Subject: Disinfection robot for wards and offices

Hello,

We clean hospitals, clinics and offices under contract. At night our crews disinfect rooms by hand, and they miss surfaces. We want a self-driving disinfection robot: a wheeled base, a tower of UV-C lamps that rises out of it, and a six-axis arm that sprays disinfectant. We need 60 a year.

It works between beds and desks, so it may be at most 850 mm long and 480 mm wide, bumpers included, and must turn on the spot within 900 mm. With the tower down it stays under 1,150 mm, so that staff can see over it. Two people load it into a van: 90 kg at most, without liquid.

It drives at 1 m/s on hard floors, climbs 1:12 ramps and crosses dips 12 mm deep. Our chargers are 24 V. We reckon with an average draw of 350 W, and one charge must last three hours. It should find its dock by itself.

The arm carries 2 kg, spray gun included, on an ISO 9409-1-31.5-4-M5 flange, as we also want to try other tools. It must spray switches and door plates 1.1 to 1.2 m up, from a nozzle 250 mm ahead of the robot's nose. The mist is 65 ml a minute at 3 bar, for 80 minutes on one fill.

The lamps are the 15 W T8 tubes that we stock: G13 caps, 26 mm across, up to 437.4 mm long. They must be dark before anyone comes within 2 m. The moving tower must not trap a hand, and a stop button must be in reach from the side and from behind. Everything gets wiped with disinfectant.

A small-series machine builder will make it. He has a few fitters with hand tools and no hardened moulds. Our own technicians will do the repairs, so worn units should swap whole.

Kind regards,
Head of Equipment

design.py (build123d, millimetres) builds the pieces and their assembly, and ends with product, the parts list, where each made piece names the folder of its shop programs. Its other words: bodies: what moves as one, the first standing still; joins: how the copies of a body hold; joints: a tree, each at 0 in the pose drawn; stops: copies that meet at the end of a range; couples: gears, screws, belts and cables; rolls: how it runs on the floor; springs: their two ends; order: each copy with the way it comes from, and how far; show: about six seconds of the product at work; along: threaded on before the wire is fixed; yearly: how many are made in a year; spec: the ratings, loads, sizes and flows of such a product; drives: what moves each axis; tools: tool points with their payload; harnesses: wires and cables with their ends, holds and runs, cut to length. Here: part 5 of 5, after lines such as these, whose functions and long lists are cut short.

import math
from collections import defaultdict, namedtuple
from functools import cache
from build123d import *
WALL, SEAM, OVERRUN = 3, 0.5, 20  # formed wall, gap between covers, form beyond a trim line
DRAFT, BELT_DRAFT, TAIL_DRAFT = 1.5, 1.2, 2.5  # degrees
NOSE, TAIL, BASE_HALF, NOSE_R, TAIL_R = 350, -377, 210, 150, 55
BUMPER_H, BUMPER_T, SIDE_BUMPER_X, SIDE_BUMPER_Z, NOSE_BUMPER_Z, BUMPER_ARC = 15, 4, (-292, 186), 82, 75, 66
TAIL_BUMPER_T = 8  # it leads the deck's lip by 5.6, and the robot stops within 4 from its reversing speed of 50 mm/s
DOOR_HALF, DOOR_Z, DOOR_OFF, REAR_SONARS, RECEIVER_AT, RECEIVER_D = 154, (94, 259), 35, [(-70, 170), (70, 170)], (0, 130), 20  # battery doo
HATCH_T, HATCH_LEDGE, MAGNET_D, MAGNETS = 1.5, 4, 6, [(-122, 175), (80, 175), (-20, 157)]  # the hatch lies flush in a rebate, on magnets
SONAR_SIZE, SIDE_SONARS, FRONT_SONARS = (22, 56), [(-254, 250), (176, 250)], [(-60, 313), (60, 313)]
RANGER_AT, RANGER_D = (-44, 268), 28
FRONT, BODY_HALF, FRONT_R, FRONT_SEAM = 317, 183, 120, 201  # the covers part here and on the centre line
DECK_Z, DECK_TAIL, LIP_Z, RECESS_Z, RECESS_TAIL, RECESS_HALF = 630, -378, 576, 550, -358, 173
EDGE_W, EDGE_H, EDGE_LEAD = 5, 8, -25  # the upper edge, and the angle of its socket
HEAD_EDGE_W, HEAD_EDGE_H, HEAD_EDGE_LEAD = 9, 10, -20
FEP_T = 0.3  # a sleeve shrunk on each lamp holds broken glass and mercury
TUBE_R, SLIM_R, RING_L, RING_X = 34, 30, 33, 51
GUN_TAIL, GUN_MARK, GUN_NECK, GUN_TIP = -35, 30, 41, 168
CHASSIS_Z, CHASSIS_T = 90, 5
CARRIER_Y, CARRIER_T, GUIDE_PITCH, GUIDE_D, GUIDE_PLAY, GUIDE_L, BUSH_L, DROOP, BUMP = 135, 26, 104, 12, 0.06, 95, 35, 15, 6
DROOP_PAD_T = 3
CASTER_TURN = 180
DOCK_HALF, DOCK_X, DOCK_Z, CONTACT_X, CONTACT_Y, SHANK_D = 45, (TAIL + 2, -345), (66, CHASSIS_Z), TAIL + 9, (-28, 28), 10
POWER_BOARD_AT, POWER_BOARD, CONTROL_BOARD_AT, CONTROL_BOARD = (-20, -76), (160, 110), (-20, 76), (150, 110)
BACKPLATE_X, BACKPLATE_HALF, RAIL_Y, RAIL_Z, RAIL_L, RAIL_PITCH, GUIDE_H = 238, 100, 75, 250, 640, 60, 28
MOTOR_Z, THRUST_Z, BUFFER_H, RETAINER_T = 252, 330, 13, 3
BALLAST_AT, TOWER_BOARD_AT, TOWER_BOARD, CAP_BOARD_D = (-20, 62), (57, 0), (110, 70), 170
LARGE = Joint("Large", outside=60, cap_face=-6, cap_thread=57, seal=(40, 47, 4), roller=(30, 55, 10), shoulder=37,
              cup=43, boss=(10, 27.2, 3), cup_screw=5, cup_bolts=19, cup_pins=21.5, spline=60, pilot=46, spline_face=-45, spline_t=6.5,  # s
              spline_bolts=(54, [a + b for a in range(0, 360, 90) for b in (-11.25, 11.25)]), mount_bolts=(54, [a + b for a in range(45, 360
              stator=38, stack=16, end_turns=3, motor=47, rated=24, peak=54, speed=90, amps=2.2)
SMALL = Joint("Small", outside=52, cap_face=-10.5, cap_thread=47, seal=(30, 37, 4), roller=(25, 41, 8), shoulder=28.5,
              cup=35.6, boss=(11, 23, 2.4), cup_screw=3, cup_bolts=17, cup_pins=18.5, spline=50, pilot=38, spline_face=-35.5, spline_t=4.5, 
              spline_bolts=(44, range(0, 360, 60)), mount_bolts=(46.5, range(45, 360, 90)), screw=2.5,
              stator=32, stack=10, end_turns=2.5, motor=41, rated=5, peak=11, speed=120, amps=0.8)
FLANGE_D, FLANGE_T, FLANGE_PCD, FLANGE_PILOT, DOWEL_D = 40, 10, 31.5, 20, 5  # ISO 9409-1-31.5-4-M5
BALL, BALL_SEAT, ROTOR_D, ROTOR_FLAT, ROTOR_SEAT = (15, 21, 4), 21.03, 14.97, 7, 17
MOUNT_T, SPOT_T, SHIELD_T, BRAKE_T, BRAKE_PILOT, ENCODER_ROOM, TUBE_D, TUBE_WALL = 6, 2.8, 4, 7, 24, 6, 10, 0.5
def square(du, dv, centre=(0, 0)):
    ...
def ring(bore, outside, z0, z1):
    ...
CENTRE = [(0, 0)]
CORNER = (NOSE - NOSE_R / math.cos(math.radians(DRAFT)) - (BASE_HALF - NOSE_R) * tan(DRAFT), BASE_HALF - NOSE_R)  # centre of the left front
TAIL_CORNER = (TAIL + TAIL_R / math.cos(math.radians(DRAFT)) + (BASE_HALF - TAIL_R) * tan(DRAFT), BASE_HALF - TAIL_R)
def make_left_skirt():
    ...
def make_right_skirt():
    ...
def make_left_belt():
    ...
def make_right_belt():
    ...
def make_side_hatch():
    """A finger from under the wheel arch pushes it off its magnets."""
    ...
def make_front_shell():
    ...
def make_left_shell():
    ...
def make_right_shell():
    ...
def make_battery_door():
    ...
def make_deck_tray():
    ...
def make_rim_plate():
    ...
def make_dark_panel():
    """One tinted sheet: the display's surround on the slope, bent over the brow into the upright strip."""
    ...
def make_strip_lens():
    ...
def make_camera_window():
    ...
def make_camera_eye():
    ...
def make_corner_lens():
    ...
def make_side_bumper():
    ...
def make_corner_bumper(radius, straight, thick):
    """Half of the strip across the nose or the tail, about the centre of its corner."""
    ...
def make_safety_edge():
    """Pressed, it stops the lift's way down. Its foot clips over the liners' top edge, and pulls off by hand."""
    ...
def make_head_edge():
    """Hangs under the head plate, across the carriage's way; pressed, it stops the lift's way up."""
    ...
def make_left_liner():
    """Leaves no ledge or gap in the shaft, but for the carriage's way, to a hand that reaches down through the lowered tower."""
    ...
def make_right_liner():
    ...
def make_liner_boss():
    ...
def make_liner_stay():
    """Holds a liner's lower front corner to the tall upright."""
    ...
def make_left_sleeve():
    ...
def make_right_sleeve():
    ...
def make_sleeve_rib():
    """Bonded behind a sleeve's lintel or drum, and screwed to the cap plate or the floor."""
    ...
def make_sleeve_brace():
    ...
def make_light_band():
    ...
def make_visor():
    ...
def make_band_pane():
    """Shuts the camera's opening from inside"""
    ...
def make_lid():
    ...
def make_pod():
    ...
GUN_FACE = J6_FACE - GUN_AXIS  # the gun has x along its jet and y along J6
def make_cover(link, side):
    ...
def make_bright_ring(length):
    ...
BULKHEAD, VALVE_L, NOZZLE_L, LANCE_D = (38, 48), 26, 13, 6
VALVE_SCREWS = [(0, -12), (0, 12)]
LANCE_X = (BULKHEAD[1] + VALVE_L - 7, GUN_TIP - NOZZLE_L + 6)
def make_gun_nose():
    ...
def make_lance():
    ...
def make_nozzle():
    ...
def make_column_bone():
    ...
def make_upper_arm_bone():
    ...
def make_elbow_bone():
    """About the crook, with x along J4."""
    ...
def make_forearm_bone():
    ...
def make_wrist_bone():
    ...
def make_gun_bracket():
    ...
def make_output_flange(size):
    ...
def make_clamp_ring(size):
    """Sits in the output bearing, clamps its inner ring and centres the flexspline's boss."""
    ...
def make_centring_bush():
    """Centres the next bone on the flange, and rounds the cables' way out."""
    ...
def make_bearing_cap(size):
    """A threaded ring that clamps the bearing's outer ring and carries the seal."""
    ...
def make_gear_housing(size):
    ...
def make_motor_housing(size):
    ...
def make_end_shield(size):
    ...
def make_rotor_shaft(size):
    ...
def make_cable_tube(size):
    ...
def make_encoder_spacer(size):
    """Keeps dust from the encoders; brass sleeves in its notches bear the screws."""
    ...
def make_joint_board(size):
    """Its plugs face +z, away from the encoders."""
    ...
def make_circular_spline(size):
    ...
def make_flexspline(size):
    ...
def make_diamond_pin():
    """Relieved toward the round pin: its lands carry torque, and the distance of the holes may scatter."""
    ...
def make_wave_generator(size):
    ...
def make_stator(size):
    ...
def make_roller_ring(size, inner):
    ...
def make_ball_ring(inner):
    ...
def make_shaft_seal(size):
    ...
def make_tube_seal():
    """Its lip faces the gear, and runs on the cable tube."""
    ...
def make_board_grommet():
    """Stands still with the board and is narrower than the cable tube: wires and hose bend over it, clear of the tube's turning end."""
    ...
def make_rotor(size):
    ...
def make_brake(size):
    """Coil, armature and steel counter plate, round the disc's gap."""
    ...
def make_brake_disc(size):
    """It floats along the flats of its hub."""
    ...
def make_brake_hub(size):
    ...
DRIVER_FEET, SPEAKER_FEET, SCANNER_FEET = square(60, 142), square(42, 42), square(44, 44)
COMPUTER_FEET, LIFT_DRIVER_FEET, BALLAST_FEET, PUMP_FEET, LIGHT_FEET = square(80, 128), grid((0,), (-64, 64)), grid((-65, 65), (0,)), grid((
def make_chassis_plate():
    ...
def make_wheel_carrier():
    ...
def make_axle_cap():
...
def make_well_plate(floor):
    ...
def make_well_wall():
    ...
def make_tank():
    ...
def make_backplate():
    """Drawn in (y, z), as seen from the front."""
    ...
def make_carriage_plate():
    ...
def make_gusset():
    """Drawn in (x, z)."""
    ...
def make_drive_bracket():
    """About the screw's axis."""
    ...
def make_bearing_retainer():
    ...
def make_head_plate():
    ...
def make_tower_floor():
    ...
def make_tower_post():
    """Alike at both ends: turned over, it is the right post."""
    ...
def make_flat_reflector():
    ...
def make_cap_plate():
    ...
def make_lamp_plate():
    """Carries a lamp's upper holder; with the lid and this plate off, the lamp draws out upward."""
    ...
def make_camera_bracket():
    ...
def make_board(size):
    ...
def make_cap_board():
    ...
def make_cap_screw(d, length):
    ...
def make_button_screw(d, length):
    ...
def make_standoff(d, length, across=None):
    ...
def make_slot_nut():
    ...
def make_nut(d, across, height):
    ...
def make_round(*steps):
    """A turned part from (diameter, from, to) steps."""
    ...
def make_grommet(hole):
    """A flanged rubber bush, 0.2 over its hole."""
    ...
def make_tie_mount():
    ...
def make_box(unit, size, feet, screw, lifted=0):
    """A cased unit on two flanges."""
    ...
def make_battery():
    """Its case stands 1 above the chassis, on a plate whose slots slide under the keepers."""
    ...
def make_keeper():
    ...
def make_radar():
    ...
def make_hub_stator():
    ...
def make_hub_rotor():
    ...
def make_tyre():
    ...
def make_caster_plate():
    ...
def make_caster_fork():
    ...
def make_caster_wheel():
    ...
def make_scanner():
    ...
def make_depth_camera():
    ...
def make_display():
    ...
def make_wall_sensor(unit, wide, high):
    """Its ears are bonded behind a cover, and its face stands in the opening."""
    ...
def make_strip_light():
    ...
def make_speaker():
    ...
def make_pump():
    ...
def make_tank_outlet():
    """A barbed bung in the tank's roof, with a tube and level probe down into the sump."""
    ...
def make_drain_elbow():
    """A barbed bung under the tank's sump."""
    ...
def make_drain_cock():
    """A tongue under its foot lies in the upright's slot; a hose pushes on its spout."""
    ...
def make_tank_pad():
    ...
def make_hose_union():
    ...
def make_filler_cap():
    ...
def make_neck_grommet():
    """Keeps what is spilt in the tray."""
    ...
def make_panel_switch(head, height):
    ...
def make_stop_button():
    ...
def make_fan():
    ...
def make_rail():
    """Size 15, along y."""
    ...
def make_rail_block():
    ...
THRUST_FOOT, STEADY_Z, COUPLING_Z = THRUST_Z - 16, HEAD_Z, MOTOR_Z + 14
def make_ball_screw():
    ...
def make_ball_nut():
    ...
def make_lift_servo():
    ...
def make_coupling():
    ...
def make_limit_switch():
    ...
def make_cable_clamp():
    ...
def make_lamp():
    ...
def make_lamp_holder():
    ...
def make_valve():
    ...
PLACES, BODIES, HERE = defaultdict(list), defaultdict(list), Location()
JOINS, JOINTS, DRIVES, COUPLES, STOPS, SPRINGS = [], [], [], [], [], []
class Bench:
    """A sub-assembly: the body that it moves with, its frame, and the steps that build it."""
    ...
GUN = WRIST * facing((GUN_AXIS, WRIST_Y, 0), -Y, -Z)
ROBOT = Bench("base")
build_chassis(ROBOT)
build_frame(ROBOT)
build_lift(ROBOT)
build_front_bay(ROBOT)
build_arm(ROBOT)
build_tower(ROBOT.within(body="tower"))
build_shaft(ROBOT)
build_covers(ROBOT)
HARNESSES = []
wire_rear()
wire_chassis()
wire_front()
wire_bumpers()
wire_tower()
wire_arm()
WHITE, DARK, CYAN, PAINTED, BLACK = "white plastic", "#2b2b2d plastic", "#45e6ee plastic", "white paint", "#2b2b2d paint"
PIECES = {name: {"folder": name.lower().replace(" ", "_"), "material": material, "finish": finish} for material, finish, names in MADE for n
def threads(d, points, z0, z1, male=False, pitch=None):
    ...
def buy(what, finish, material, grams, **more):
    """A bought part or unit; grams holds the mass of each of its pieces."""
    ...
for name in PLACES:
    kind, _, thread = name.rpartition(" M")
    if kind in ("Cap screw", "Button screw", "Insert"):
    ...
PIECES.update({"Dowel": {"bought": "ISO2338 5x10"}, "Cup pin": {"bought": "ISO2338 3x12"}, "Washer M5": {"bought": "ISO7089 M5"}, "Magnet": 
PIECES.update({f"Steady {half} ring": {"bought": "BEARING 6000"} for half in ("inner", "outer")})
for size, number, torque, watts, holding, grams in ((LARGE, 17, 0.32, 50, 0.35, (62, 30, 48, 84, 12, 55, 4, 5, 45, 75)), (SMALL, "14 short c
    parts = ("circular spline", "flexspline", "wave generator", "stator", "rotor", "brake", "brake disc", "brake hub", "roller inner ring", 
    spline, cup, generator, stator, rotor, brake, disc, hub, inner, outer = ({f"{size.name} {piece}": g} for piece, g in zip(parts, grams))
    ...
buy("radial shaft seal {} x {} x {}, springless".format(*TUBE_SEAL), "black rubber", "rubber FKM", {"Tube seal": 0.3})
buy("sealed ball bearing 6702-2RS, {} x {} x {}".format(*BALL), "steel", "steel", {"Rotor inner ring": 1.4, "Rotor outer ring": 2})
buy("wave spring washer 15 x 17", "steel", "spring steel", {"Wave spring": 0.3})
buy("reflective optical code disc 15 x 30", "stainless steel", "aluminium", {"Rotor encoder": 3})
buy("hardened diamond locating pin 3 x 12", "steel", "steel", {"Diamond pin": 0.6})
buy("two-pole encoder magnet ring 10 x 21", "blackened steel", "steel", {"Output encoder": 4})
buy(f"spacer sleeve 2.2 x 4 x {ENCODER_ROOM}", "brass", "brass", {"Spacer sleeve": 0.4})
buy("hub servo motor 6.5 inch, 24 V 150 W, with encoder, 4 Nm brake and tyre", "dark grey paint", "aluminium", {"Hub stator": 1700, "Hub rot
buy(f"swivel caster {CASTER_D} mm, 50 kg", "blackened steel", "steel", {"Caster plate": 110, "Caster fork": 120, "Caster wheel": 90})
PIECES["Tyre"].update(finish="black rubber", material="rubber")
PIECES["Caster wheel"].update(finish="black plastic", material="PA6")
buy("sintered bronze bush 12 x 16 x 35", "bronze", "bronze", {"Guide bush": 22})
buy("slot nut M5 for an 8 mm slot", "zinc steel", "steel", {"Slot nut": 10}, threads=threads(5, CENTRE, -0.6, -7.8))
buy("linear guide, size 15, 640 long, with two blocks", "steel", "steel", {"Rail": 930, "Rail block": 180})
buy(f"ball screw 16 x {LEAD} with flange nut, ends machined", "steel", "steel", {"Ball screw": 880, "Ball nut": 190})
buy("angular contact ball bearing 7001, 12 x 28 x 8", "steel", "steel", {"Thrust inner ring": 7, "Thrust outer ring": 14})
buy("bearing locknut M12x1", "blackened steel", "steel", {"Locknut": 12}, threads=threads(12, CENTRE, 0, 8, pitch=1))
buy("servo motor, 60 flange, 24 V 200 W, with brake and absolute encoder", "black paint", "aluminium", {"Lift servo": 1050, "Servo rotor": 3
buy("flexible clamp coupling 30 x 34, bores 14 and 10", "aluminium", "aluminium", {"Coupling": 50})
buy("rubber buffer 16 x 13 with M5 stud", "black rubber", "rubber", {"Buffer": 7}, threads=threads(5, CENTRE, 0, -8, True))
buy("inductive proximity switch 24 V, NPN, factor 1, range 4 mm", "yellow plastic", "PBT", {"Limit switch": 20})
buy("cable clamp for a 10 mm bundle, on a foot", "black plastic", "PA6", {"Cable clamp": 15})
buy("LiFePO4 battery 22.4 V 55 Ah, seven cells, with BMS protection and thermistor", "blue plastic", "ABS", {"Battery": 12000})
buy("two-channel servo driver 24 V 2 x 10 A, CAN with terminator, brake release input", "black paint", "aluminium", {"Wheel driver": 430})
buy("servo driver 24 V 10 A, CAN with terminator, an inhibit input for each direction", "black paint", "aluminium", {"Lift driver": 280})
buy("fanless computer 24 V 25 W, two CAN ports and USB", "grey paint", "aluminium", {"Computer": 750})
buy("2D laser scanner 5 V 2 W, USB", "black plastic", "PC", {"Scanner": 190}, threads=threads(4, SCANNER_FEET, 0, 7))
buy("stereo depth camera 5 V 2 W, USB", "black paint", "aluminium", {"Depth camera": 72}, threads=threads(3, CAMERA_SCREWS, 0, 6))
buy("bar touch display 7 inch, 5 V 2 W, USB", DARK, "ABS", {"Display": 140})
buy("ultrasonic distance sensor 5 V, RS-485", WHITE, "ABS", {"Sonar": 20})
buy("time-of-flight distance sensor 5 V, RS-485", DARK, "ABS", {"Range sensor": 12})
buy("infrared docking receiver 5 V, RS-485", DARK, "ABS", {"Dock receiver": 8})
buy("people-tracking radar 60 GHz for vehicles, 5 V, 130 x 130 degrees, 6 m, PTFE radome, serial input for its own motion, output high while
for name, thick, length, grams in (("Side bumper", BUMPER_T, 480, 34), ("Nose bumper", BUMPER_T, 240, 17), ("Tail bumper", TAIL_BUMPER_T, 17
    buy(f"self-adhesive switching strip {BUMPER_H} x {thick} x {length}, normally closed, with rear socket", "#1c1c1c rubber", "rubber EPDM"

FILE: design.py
buy(f"clip-on miniature safety edge {EDGE_W} x {EDGE_H} x 985 for 1 mm sheet, normally closed", "white rubber", "rubber EPDM", {"Safety edge": 36})
buy(f"self-adhesive safety edge {HEAD_EDGE_W} x {HEAD_EDGE_H} x 260, normally closed, trips at 15 N, 4 mm of overtravel", "black rubber", "rubber EPDM", {"Head edge": 20})
buy(f"rubber washer 13 x 24 x {DROOP_PAD_T}", "black rubber", "rubber NR", {"Droop pad": 1})
buy("shouldered keyhole stud M5", "zinc steel", "steel", {"Battery keeper": 6}, threads=threads(5, CENTRE, 0, -CHASSIS_T, True))
buy("self-adhesive EPDM foam pad 30 x 30 x 20", "black foam", "foam", {"Tank pad": 2})
buy("LED light module 24 V 2 W", CYAN, "PC", {"Corner light": 25})
buy("LED bar 24 V 2 W", CYAN, "PC", {"Strip light": 35})
buy("loudspeaker 50 mm, 8 ohm 2 W", "black plastic", "steel", {"Speaker": 50})
buy("diaphragm pump 24 V 12 W, EPDM, with a bypass valve at 3 bar, an anti-siphon valve and a pressure switch", "black plastic", "PP", {"Pump": 300})
buy("suction lance 280 with level probe and EPDM bung, for 6 mm hose", "black rubber", "rubber EPDM", {"Tank outlet": 22})
buy("EPDM drain bung 14 with an elbow for 8 mm hose", "black rubber", "rubber EPDM", {"Drain elbow": 5})
buy("miniature ball cock for 8 mm hose, on a foot", "grey plastic", "PP", {"Drain cock": 18})
buy("vented EPDM filler plug 24", "light grey plastic", "rubber EPDM", {"Filler cap": 27})
buy("hollow-cone misting nozzle M6, 0.4 mm, with swirl insert and strainer", "stainless steel", "stainless steel 316", {"Nozzle": 11}, threads=threads(6, CENTRE, 0, 7))
for name, what, grams in (("Splash ring", "V-ring for a 60 mm shaft", 6), ("Neck grommet", "grommet 30 x 40", 4), ("Grommet 7", "cable grommet for a 7 mm hole", 0.2),
                          ("Grommet 18", "cable grommet for an 18 mm hole", 0.5), ("Board grommet", "cable grommet for an 11 mm hole", 0.2)):
    buy(what, "black rubber", "rubber EPDM", {name: grams})
buy("solenoid valve 24 V 2 W, stainless, EPDM", "stainless steel", "stainless steel 316", {"Valve": 70}, threads=threads(3, VALVE_SCREWS, 0, 7) + threads(6, CENTRE, VALVE_L, VALVE_L - 8))
for name, what, finish in (("Stop button", "emergency stop button 22 mm, three NC contacts, 24 V 3 A", "red plastic"), ("Reset button", "push button 22 mm, 24 V 10 A", "blue plastic"),
                           ("Release key", "key switch 22 mm, one NO and two NC contacts, 24 V 3 A", "chrome"), ("Main breaker", "circuit breaker switch 22 mm, 32 V 30 A", "black plastic")):
    buy(what, finish, "PA6", {name: 40}, threads=threads(22, CENTRE, 0, -30, True, 1))
buy("panel nut M22x1", "black plastic", "PA6", {"Panel nut": 2}, threads=threads(22, CENTRE, 0, 4, pitch=1))
buy("fan 60 x 15, 24 V 2 W", "black plastic", "PBT", {"Fan": 45}, threads=threads(4, square(50, 50), 0, -15))
buy(f"UV-C tube T8, 15 W, G13, in an FEP sleeve {FEP_T} thick, shrunk on over both caps", "#49c3ee plastic", "glass", {"Lamp": 98})
buy("push-in lamp holder G13 with spring clip", DARK, "PBT", {"Lamp holder": 12}, threads=threads(4, CENTRE, 0, 6))
buy("electronic ballast 24 V, 15 W", "aluminium", "aluminium", {"Ballast": 150})
buy("self-adhesive cable tie mount 12 x 12", "black plastic", "PA6", {"Tie mount": 0.4})
buy("push-in elbow union for 3 mm hose, on an adhesive foot", "grey plastic", "PBT", {"Hose union": 4})
buy("thermopile array person detector 5 V, 120 degrees, output high while clear", "light grey plastic", "PC", {"Person detector": 2})
PIECES["Left sleeve"]["inside"] = PIECES["Right sleeve"]["inside"] = BLACK
PIECES["Rail block"]["threads"] = threads(4, square(26, 26), GUIDE_H, GUIDE_H - 7)
PIECES["Ball screw"]["threads"] = threads(12, CENTRE, THRUST_FOOT, THRUST_FOOT - 10, True, 1)
PIECES["Lance"]["threads"] = threads(6, CENTRE, 0, 9, True) + threads(6, CENTRE, LANCE_X[1] - LANCE_X[0] - 9, LANCE_X[1] - LANCE_X[0], True)


def copies(piece, shape):
    return [at * shape for at in PLACES[piece]]


if __name__ == "__main__":
    assembly = Compound(children=[
        *copies("Left skirt", make_left_skirt()),  # Left skirt
        *copies("Right skirt", make_right_skirt()),  # Right skirt
        *copies("Left belt", make_left_belt()),  # Left belt
        *copies("Right belt", make_right_belt()),  # Right belt
        *copies("Side hatch", make_side_hatch()),  # Side hatch
        *copies("Magnet", make_round((MAGNET_D, 0, WALL - HATCH_T))),  # Magnet
        *copies("Front shell", make_front_shell()),  # Front shell
        *copies("Left shell", make_left_shell()),  # Left shell
        *copies("Right shell", make_right_shell()),  # Right shell
        *copies("Deck tray", make_deck_tray()),  # Deck tray
        *copies("Rim plate", make_rim_plate()),  # Rim plate
        *copies("Dark panel", make_dark_panel()),  # Dark panel
        *copies("Strip lens", make_strip_lens()),  # Strip lens
        *copies("Camera window", make_camera_window()),  # Camera window
        *copies("Camera eye", make_camera_eye()),  # Camera eye
        *copies("Corner lens", make_corner_lens()),  # Corner lens
        *copies("Side bumper", make_side_bumper()),  # Side bumper
        *copies("Nose bumper", make_corner_bumper(NOSE_R, CORNER[1] + 3.5, BUMPER_T)),  # Nose bumper
        *copies("Tail bumper", make_corner_bumper(TAIL_R, TAIL_CORNER[1] - DOCK_HALF - 6, TAIL_BUMPER_T)),  # Tail bumper
        *copies("Safety edge", make_safety_edge()),  # Safety edge
        *copies("Head edge", make_head_edge()),  # Head edge
        *copies("Left liner", make_left_liner()),  # Left liner
        *copies("Right liner", make_right_liner()),  # Right liner
        *copies("Liner boss", make_liner_boss()),  # Liner boss
        *copies("Liner stay", make_liner_stay()),  # Liner stay
        *copies("Battery door", make_battery_door()),  # Battery door
        *copies("Brow boss", make_brow_boss()),  # Brow boss
        *copies("Brow block", make_brow_block()),  # Brow block
        *copies("Shell rest", make_shell_rest(BODY_HALF)),  # Shell rest
        *copies("Flank rest", make_shell_rest(RECESS_HALF)),  # Flank rest
        *copies("Drip roof", make_drip_roof()),  # Drip roof

        *copies("Cover boss", make_cover_boss()),  # Cover boss
        *copies("Belt boss", make_cover_boss(BELT_DRAFT)),  # Belt boss
        *copies("Shoulder boss", make_shoulder_boss()),  # Shoulder boss
        *copies("Front pillar", make_front_pillar()),  # Front pillar
        *copies("Well floor", make_well_plate(floor=True)),  # Well floor
        *copies("Well wall", make_well_wall()),  # Well wall
        *copies("Well roof", make_well_plate(floor=False)),  # Well roof
        *copies("Chassis plate", make_chassis_plate()),  # Chassis plate
        *copies("Wheel carrier", make_wheel_carrier()),  # Wheel carrier
        *copies("Axle cap", make_axle_cap()),  # Axle cap
        *copies("Guide post", make_guide_post()),  # Guide post
        *copies("Wheel spring", make_wheel_spring()),  # Wheel spring
        *copies("Spring bridge", make_spring_bridge()),  # Spring bridge
        *copies("Dock block", make_dock_block()),  # Dock block
        *copies("Charging contact", make_charging_contact()),  # Charging contact
        *copies("Tall upright", make_tall_upright()),  # Tall upright
        *copies("Rear upright", make_rear_upright()),  # Rear upright
        *copies("Frame bar", make_frame_bar()),  # Frame bar
        *copies("Board shelf", make_board_shelf()),  # Board shelf
        *copies("Tank shelf", make_tank_shelf()),  # Tank shelf
        *copies("Deck plate", make_deck_plate()),  # Deck plate
        *copies("Service panel", make_service_panel()),  # Service panel
        *copies("Tank", make_tank()),  # Tank
        *copies("Backplate", make_backplate()),  # Backplate
        *copies("Carriage plate", make_carriage_plate()),  # Carriage plate
        *copies("Gusset", make_gusset()),  # Gusset
        *copies("Drive bracket", make_drive_bracket()),  # Drive bracket
        *copies("Bearing retainer", make_bearing_retainer()),  # Bearing retainer
        *copies("Head plate", make_head_plate()),  # Head plate
        *copies("Tower floor", make_tower_floor()),  # Tower floor
        *copies("Tower post", make_tower_post()),  # Tower post
        *copies("Flat reflector", make_flat_reflector()),  # Flat reflector
        *copies("Cap plate", make_cap_plate()),  # Cap plate
        *copies("Camera bracket", make_camera_bracket()),  # Camera bracket
        *copies("Left sleeve", make_left_sleeve()),  # Left sleeve
        *copies("Right sleeve", make_right_sleeve()),  # Right sleeve
        *copies("Sleeve rib", make_sleeve_rib()),  # Sleeve rib
        *copies("Sleeve brace", make_sleeve_brace()),  # Sleeve brace
        *copies("Light band", make_light_band()),  # Light band
        *copies("Visor", make_visor()),  # Visor
        *copies("Band pane", make_band_pane()),  # Band pane
        *copies("Lamp plate", make_lamp_plate()),  # Lamp plate
        *copies("Lid", make_lid()),  # Lid
        *copies("Pod", make_pod()),  # Pod
        *copies("Column bone", make_column_bone()),  # Column bone
        *copies("Upper arm bone", make_upper_arm_bone()),  # Upper arm bone
        *copies("Elbow bone", make_elbow_bone()),  # Elbow bone
        *copies("Forearm bone", make_forearm_bone()),  # Forearm bone
        *copies("Wrist bone", make_wrist_bone()),  # Wrist bone
        *copies("Gun bracket", make_gun_bracket()),  # Gun bracket
        *copies("Column back cover", make_cover("Column", 1)),  # Column back cover
        *copies("Column front cover", make_cover("Column", -1)),  # Column front cover
        *copies("Upper arm back cover", make_cover("Upper arm", 1)),  # Upper arm back cover
        *copies("Upper arm front cover", make_cover("Upper arm", -1)),  # Upper arm front cover
        *copies("Elbow back cover", make_cover("Elbow", 1)),  # Elbow back cover
        *copies("Elbow front cover", make_cover("Elbow", -1)),  # Elbow front cover
        *copies("Forearm back cover", make_cover("Forearm", 1)),  # Forearm back cover
        *copies("Forearm front cover", make_cover("Forearm", -1)),  # Forearm front cover
        *copies("Wrist back cover", make_cover("Wrist", 1)),  # Wrist back cover
        *copies("Wrist front cover", make_cover("Wrist", -1)),  # Wrist front cover
        *copies("Gun back cover", make_cover("Gun", 1)),  # Gun back cover
        *copies("Gun front cover", make_cover("Gun", -1)),  # Gun front cover
        *copies("Long ring", make_bright_ring(RING_L)),  # Long ring
        *copies("Gun nose", make_gun_nose()),  # Gun nose
        *copies("Lance", make_lance()),  # Lance
        *copies("Nozzle", make_nozzle()),  # Nozzle
        *copies("Large output flange", make_output_flange(LARGE)),  # Large output flange
        *copies("Small output flange", make_output_flange(SMALL)),  # Small output flange
        *copies("Large clamp ring", make_clamp_ring(LARGE)),  # Large clamp ring
        *copies("Small clamp ring", make_clamp_ring(SMALL)),  # Small clamp ring
        *copies("Centring bush", make_centring_bush()),  # Centring bush
        *copies("Large bearing cap", make_bearing_cap(LARGE)),  # Large bearing cap
        *copies("Small bearing cap", make_bearing_cap(SMALL)),  # Small bearing cap
        *copies("Large gear housing", make_gear_housing(LARGE)),  # Large gear housing
        *copies("Small gear housing", make_gear_housing(SMALL)),  # Small gear housing
        *copies("Large motor housing", make_motor_housing(LARGE)),  # Large motor housing
        *copies("Small motor housing", make_motor_housing(SMALL)),  # Small motor housing
        *copies("Large end shield", make_end_shield(LARGE)),  # Large end shield
        *copies("Small end shield", make_end_shield(SMALL)),  # Small end shield
        *copies("Large rotor shaft", make_rotor_shaft(LARGE)),  # Large rotor shaft
        *copies("Small rotor shaft", make_rotor_shaft(SMALL)),  # Small rotor shaft
        *copies("Large cable tube", make_cable_tube(LARGE)),  # Large cable tube
        *copies("Small cable tube", make_cable_tube(SMALL)),  # Small cable tube
        *copies("Large encoder spacer", make_encoder_spacer(LARGE)),  # Large encoder spacer
        *copies("Small encoder spacer", make_encoder_spacer(SMALL)),  # Small encoder spacer
        *copies("Large joint board", make_joint_board(LARGE)),  # Large joint board
        *copies("Small joint board", make_joint_board(SMALL)),  # Small joint board
        *copies("Power board", make_board(POWER_BOARD)),  # Power board
        *copies("Control board", make_board(CONTROL_BOARD)),  # Control board
        *copies("Tower board", make_board(TOWER_BOARD)),  # Tower board
        *copies("Cap board", make_cap_board()),  # Cap board
        *copies("Large circular spline", make_circular_spline(LARGE)),  # Large circular spline
        *copies("Small circular spline", make_circular_spline(SMALL)),  # Small circular spline
        *copies("Large flexspline", make_flexspline(LARGE)),  # Large flexspline
        *copies("Small flexspline", make_flexspline(SMALL)),  # Small flexspline
        *copies("Large wave generator", make_wave_generator(LARGE)),  # Large wave generator
        *copies("Small wave generator", make_wave_generator(SMALL)),  # Small wave generator
        *copies("Large stator", make_stator(LARGE)),  # Large stator
        *copies("Small stator", make_stator(SMALL)),  # Small stator
        *copies("Large rotor", make_rotor(LARGE)),  # Large rotor
        *copies("Small rotor", make_rotor(SMALL)),  # Small rotor
        *copies("Large brake", make_brake(LARGE)),  # Large brake
        *copies("Small brake", make_brake(SMALL)),  # Small brake
        *copies("Large brake disc", make_brake_disc(LARGE)),  # Large brake disc
        *copies("Small brake disc", make_brake_disc(SMALL)),  # Small brake disc
        *copies("Large brake hub", make_brake_hub(LARGE)),  # Large brake hub
        *copies("Small brake hub", make_brake_hub(SMALL)),  # Small brake hub
        *copies("Large roller inner ring", make_roller_ring(LARGE, inner=True)),  # Large roller inner ring
        *copies("Small roller inner ring", make_roller_ring(SMALL, inner=True)),  # Small roller inner ring
        *copies("Large roller outer ring", make_roller_ring(LARGE, inner=False)),  # Large roller outer ring
        *copies("Small roller outer ring", make_roller_ring(SMALL, inner=False)),  # Small roller outer ring
        *copies("Large shaft seal", make_shaft_seal(LARGE)),  # Large shaft seal
        *copies("Small shaft seal", make_shaft_seal(SMALL)),  # Small shaft seal
        *copies("Tube seal", make_tube_seal()),  # Tube seal
        *copies("Board grommet", make_board_grommet()),  # Board grommet
        *copies("Rotor inner ring", make_ball_ring(inner=True)),  # Rotor inner ring
        *copies("Rotor outer ring", make_ball_ring(inner=False)),  # Rotor outer ring
        *copies("Wave spring", ring(15.1, 17, 0, 0.6)),  # Wave spring
        *copies("Rotor encoder", ring(BALL[0] + 0.04, 29, -2.4, -0.5)),  # Rotor encoder
        *copies("Output encoder", ring(TUBE_D + 0.04, 21, -4.7, -2.7)),  # Output encoder
        *copies("Dowel", make_round((DOWEL_D, 0, 10))),  # Dowel
        *copies("Cup pin", make_round((3, 0, 12))),  # Cup pin
        *copies("Diamond pin", make_diamond_pin()),  # Diamond pin
        *copies("Spacer sleeve", ring(2.2, 4, 0, ENCODER_ROOM)),  # Spacer sleeve
        *copies("Valve", make_valve()),  # Valve
        *copies("Hub stator", make_hub_stator()),  # Hub stator
        *copies("Hub rotor", make_hub_rotor()),  # Hub rotor
        *copies("Tyre", make_tyre()),  # Tyre
        *copies("Guide bush", ring(GUIDE_D, GUIDE_D + 4.04, 0, BUSH_L)),  # Guide bush
        *copies("Droop pad", ring(GUIDE_D + 1, 24, 0, DROOP_PAD_T)),  # Droop pad
        *copies("Caster plate", make_caster_plate()),  # Caster plate
        *copies("Caster fork", make_caster_fork()),  # Caster fork
        *copies("Caster wheel", make_caster_wheel()),  # Caster wheel
        *copies("Rail", make_rail()),  # Rail
        *copies("Rail block", make_rail_block()),  # Rail block
        *copies("Ball screw", make_ball_screw()),  # Ball screw
        *copies("Ball nut", make_ball_nut()),  # Ball nut
        *copies("Thrust inner ring", ring(12, 17.1, 0, 8)),  # Thrust inner ring
        *copies("Thrust outer ring", ring(17.2, 28, 0, 8)),  # Thrust outer ring
        *copies("Steady inner ring", ring(10, 15.1, 0, 8)),  # Steady inner ring
        *copies("Steady outer ring", ring(15.7, 26, 0, 8)),  # Steady outer ring
        *copies("Locknut", make_nut(12, 17, 8)),  # Locknut
        *copies("Lift servo", make_lift_servo()),  # Lift servo
        *copies("Servo rotor", make_round((14, -79, 30), (30, -70, -20))),  # Servo rotor
        *copies("Coupling", make_coupling()),  # Coupling
        *copies("Buffer", make_round((16, 0, BUFFER_H), (5, -8, 0))),  # Buffer
        *copies("Limit switch", make_limit_switch()),  # Limit switch
        *copies("Cable clamp", make_cable_clamp()),  # Cable clamp
        *copies("Battery", make_battery()),  # Battery
        *copies("Battery keeper", make_keeper()),  # Battery keeper
        *copies("Wheel driver", make_box("Wheel driver", (96, 130, 31), DRIVER_FEET, 4)),  # Wheel driver
        *copies("Lift driver", make_box("Lift driver", (76, 116, 34), LIFT_DRIVER_FEET, 4)),  # Lift driver
        *copies("Computer", make_box("Computer", (116, 112, 34), COMPUTER_FEET, 4, lifted=5)),  # Computer
        *copies("Ballast", make_box("Ballast", (120, 40, 28), BALLAST_FEET, 4)),  # Ballast
        *copies("Corner light", make_box("Corner light", (12, 62, 28), LIGHT_FEET, 3)),  # Corner light
        *copies("Scanner", make_scanner()),  # Scanner
        *copies("Depth camera", make_depth_camera()),  # Depth camera
        *copies("Display", make_display()),  # Display
        *copies("Sonar", make_wall_sensor("Sonar", *SONAR_SIZE)),  # Sonar
        *copies("Range sensor", make_wall_sensor("Range sensor", RANGER_D, RANGER_D)),  # Range sensor
        *copies("Dock receiver", make_wall_sensor("Dock receiver", RECEIVER_D, RECEIVER_D)),  # Dock receiver
        *copies("Radar", make_radar()),  # Radar
        *copies("Strip light", make_strip_light()),  # Strip light
        *copies("Speaker", make_speaker()),  # Speaker
        *copies("Pump", make_pump()),  # Pump
        *copies("Tank outlet", make_tank_outlet()),  # Tank outlet
        *copies("Drain elbow", make_drain_elbow()),  # Drain elbow
        *copies("Drain cock", make_drain_cock()),  # Drain cock
        *copies("Tank pad", make_tank_pad()),  # Tank pad
        *copies("Splash ring", ring(LARGE.outside - 1.5, LARGE.outside + 10, 0, 5)),  # Splash ring
        *copies("Filler cap", make_filler_cap()),  # Filler cap
        *copies("Stop button", make_stop_button()),  # Stop button
        *copies("Release key", make_panel_switch(20, 14)),  # Release key
        *copies("Reset button", make_panel_switch(20, 12)),  # Reset button
        *copies("Main breaker", make_panel_switch(26, 16)),  # Main breaker
        *copies("Panel nut", make_nut(22, 27, 4)),  # Panel nut
        *copies("Fan", make_fan()),  # Fan
        *copies("Lamp", make_lamp()),  # Lamp
        *copies("Lamp holder", make_lamp_holder()),  # Lamp holder
        *copies("Person detector", make_round((10, 5, 16))),  # Person detector
        *copies("Slot nut", make_slot_nut()),  # Slot nut
        *copies("Washer M5", ring(5.3, 10, 0, 1)),  # Washer M5
        *copies("Insert M4x6", ring(4, 5, -6, 0)),  # Insert M4x6
        *copies("Tie mount", make_tie_mount()),  # Tie mount
        *copies("Grommet 7", make_grommet(7)),  # Grommet 7
        *copies("Grommet 18", make_grommet(18)),  # Grommet 18
        *copies("Neck grommet", make_neck_grommet()),  # Neck grommet
        *copies("Hose union", make_hose_union()),  # Hose union
        *copies("Button screw M3x6", make_button_screw(3, 6)),  # Button screw M3x6
        *copies("Button screw M4x6", make_button_screw(4, 6)),  # Button screw M4x6
        *copies("Button screw M4x8", make_button_screw(4, 8)),  # Button screw M4x8
        *copies("Button screw M4x10", make_button_screw(4, 10)),  # Button screw M4x10
        *copies("Button screw M5x8", make_button_screw(5, 8)),  # Button screw M5x8
        *copies("Button screw M5x10", make_button_screw(5, 10)),  # Button screw M5x10
        *copies("Button screw M5x12", make_button_screw(5, 12)),  # Button screw M5x12
        *copies("Button screw M5x16", make_button_screw(5, 16)),  # Button screw M5x16
        *copies("Button screw M6x16", make_button_screw(6, 16)),  # Button screw M6x16
        *copies("Button screw M6x20", make_button_screw(6, 20)),  # Button screw M6x20
        *copies("Button screw M8x20", make_button_screw(8, 20)),  # Button screw M8x20
        *copies("Button screw M8x25", make_button_screw(8, 25)),  # Button screw M8x25
        *copies("Button screw M8x45", make_button_screw(8, 45)),  # Button screw M8x45
        *copies("Cap screw M2x22", make_cap_screw(2, 22)),  # Cap screw M2x22
        *copies("Cap screw M2.5x10", make_cap_screw(2.5, 10)),  # Cap screw M2.5x10
        *copies("Cap screw M3x8", make_cap_screw(3, 8)),  # Cap screw M3x8
        *copies("Cap screw M3x12", make_cap_screw(3, 12)),  # Cap screw M3x12
        *copies("Cap screw M3x14", make_cap_screw(3, 14)),  # Cap screw M3x14
        *copies("Cap screw M3x16", make_cap_screw(3, 16)),  # Cap screw M3x16
        *copies("Cap screw M4x16", make_cap_screw(4, 16)),  # Cap screw M4x16
        *copies("Cap screw M5x10", make_cap_screw(5, 10)),  # Cap screw M5x10
        *copies("Cap screw M5x14", make_cap_screw(5, 14)),  # Cap screw M5x14
        *copies("Cap screw M5x16", make_cap_screw(5, 16)),  # Cap screw M5x16
        *copies("Cap screw M5x20", make_cap_screw(5, 20)),  # Cap screw M5x20
        *copies("Cap screw M6x35", make_cap_screw(6, 35)),  # Cap screw M6x35
        *copies("Standoff M3x10", make_standoff(3, 10)),  # Standoff M3x10
        *copies("Standoff M3x40", make_standoff(3, 40)),  # Standoff M3x40
        *copies("Standoff M4x14", make_standoff(4, 14)),  # Standoff M4x14
        *copies("Standoff M4x40", make_standoff(4, 40)),  # Standoff M4x40
        *copies("Standoff M4x50", make_standoff(4, 50)),  # Standoff M4x50
        *copies("Standoff M4x80", make_standoff(4, 80)),  # Standoff M4x80
        *copies("Standoff M4x85", make_standoff(4, 85)),  # Standoff M4x85
        *copies("Standoff M5x35", make_standoff(5, DOOR_OFF, 13)),  # Standoff M5x35
    ])

product = {
    "name": "ICR disinfection robot",
    "yearly": 60,
    "pieces": PIECES,
    "bodies": dict(BODIES),
    # Screws go in with thread locker. Glue is retaining compound on round metal seats, foam tape under sensors and tie mounts, and methacrylate elsewhere.
    "joins": JOINS,
    # The posts, cap and body leave the arm a forward sector of these ranges, and the controller keeps it there.
    # The suspension's travel below 0 is droop into dips of the floor.
    "joints": JOINTS,  # each range is that of the joint by itself
    "stops": STOPS,
    "couples": COUPLES,
    "springs": SPRINGS,
    "drives": DRIVES,  # the controller slows the base at 1 m/s2, down a ramp at 0.5, and the wheel brakes at 1.2; the rear casters would lift at 1.5
    "tools": [{"on": "Small output flange-3", "at": Bench("gun", GUN).point(0, GUN_FACE, 0), "payload_kg": 2}],
    "rolls": {"along": [1, 0, 0], "wheels": [["left wheel", "Tyre-1"], ["right wheel", "Tyre-2"], *[[f"caster {n}", f"Caster wheel-{n}"] for n in range(1, 5)]]},
    # Rails, all from the battery through the 30 A main breaker and self-resetting breakers; its 20 to 25.5 V are called 24 V
    #   WHEELS 15 A: wheel driver, and from it both hub motors with their brakes and encoders (Wheel supply, Wheel motor).
    #   LIFT 10 A: lift driver, and from it the lift servo with its brake and encoder (Front supply, Lift motor). The rim's safety edge bars its way down, the head edge its way up.
    #   TOWER 15 A: tower board (Tower feed), which passes it on as UV 5 A to the ballasts, and as ARM 10 A down the joints' bus (J1 to J6 bus).
    #     Each joint board drives its own motor and brake (J motor) and reads the two encoders under it; the sixth also drives the valve.
    #     UV lies behind two relays: the controller holds one, and the three thermopile detectors and three radars in series hold the other, which stays off once dropped.
    #     The thermopiles sense warmth, not change; the radars are told how base, lift and arm move (Person detector), and take that out.
    #     The controller drops its own relay when the scanner or a distance sensor finds something within 1 m that is not on its map.
    #   AUX 1.5 A: the pump, switched by the control board (Pump and fans), which stops it when the level probe is dry, or the pressure falls with the valve shut.
    #   Each of the three stop buttons drops two relays in series ahead of these four rails (Deck stop, Side stop), and all brakes close.
    #     Nothing bridges the relays: a chopper burns what the motors give back after a stop.
    #     The reset button precharges the drives through a further contact of all three stop buttons and of the key, and then the relays close.
    #     The release key opens the wheel brakes for pushing, and bars the drives meanwhile (Service panel, Brake release).
    #   CHARGE 15 A: from the dock's contacts through a diode, so that they are dead when bare (Charging), and a regulator on the power board, which ends the charge at 25.5 V.
    #   PC 2.5 A: computer, which gives 5 V by USB to the scanner, both cameras and the display.
    #   +24V 2 A: control, tower and cap boards, with fans, lights, limit switches, bumpers, and 5 V for the distance sensors and person detectors.
    # Two CAN lines, one for the base and one for tower and arm, are terminated at both ends; they and RS-485 are twisted pairs, screened along the lift and up the post.
    "harnesses": HARNESSES,
    "order": ROBOT.steps,
    "show": [{"light": True, "seconds": 0.5},
             {"move": {"roll": 250, **{f"swivel {n}": CASTER_TURN for n in range(1, 5)}, "J1": -20, "J2": 15, "J3": -25, "J4": 35, "J5": 20, "J6": 50}, "seconds": 2.5},
             {"move": {"roll": 500, "lift": -170, "J1": -35, "J2": -10, "J3": -25, "J4": -45, "J5": 30, "J6": -45}, "seconds": 3}],
    "spec": {"grams": 80000, "volts": 24, "watts": 350, "run_hours": 3,
             "flows": [{"of": "water", "bar": 3, "in": Bench("gun", GUN).point(LANCE_X[0] + 2, 0, 0), "out": Bench("gun", GUN).point(GUN_TIP - 1, 0, 0), "bore": 2}]},  # up to the orifice: 65 ml of mist a minute
}
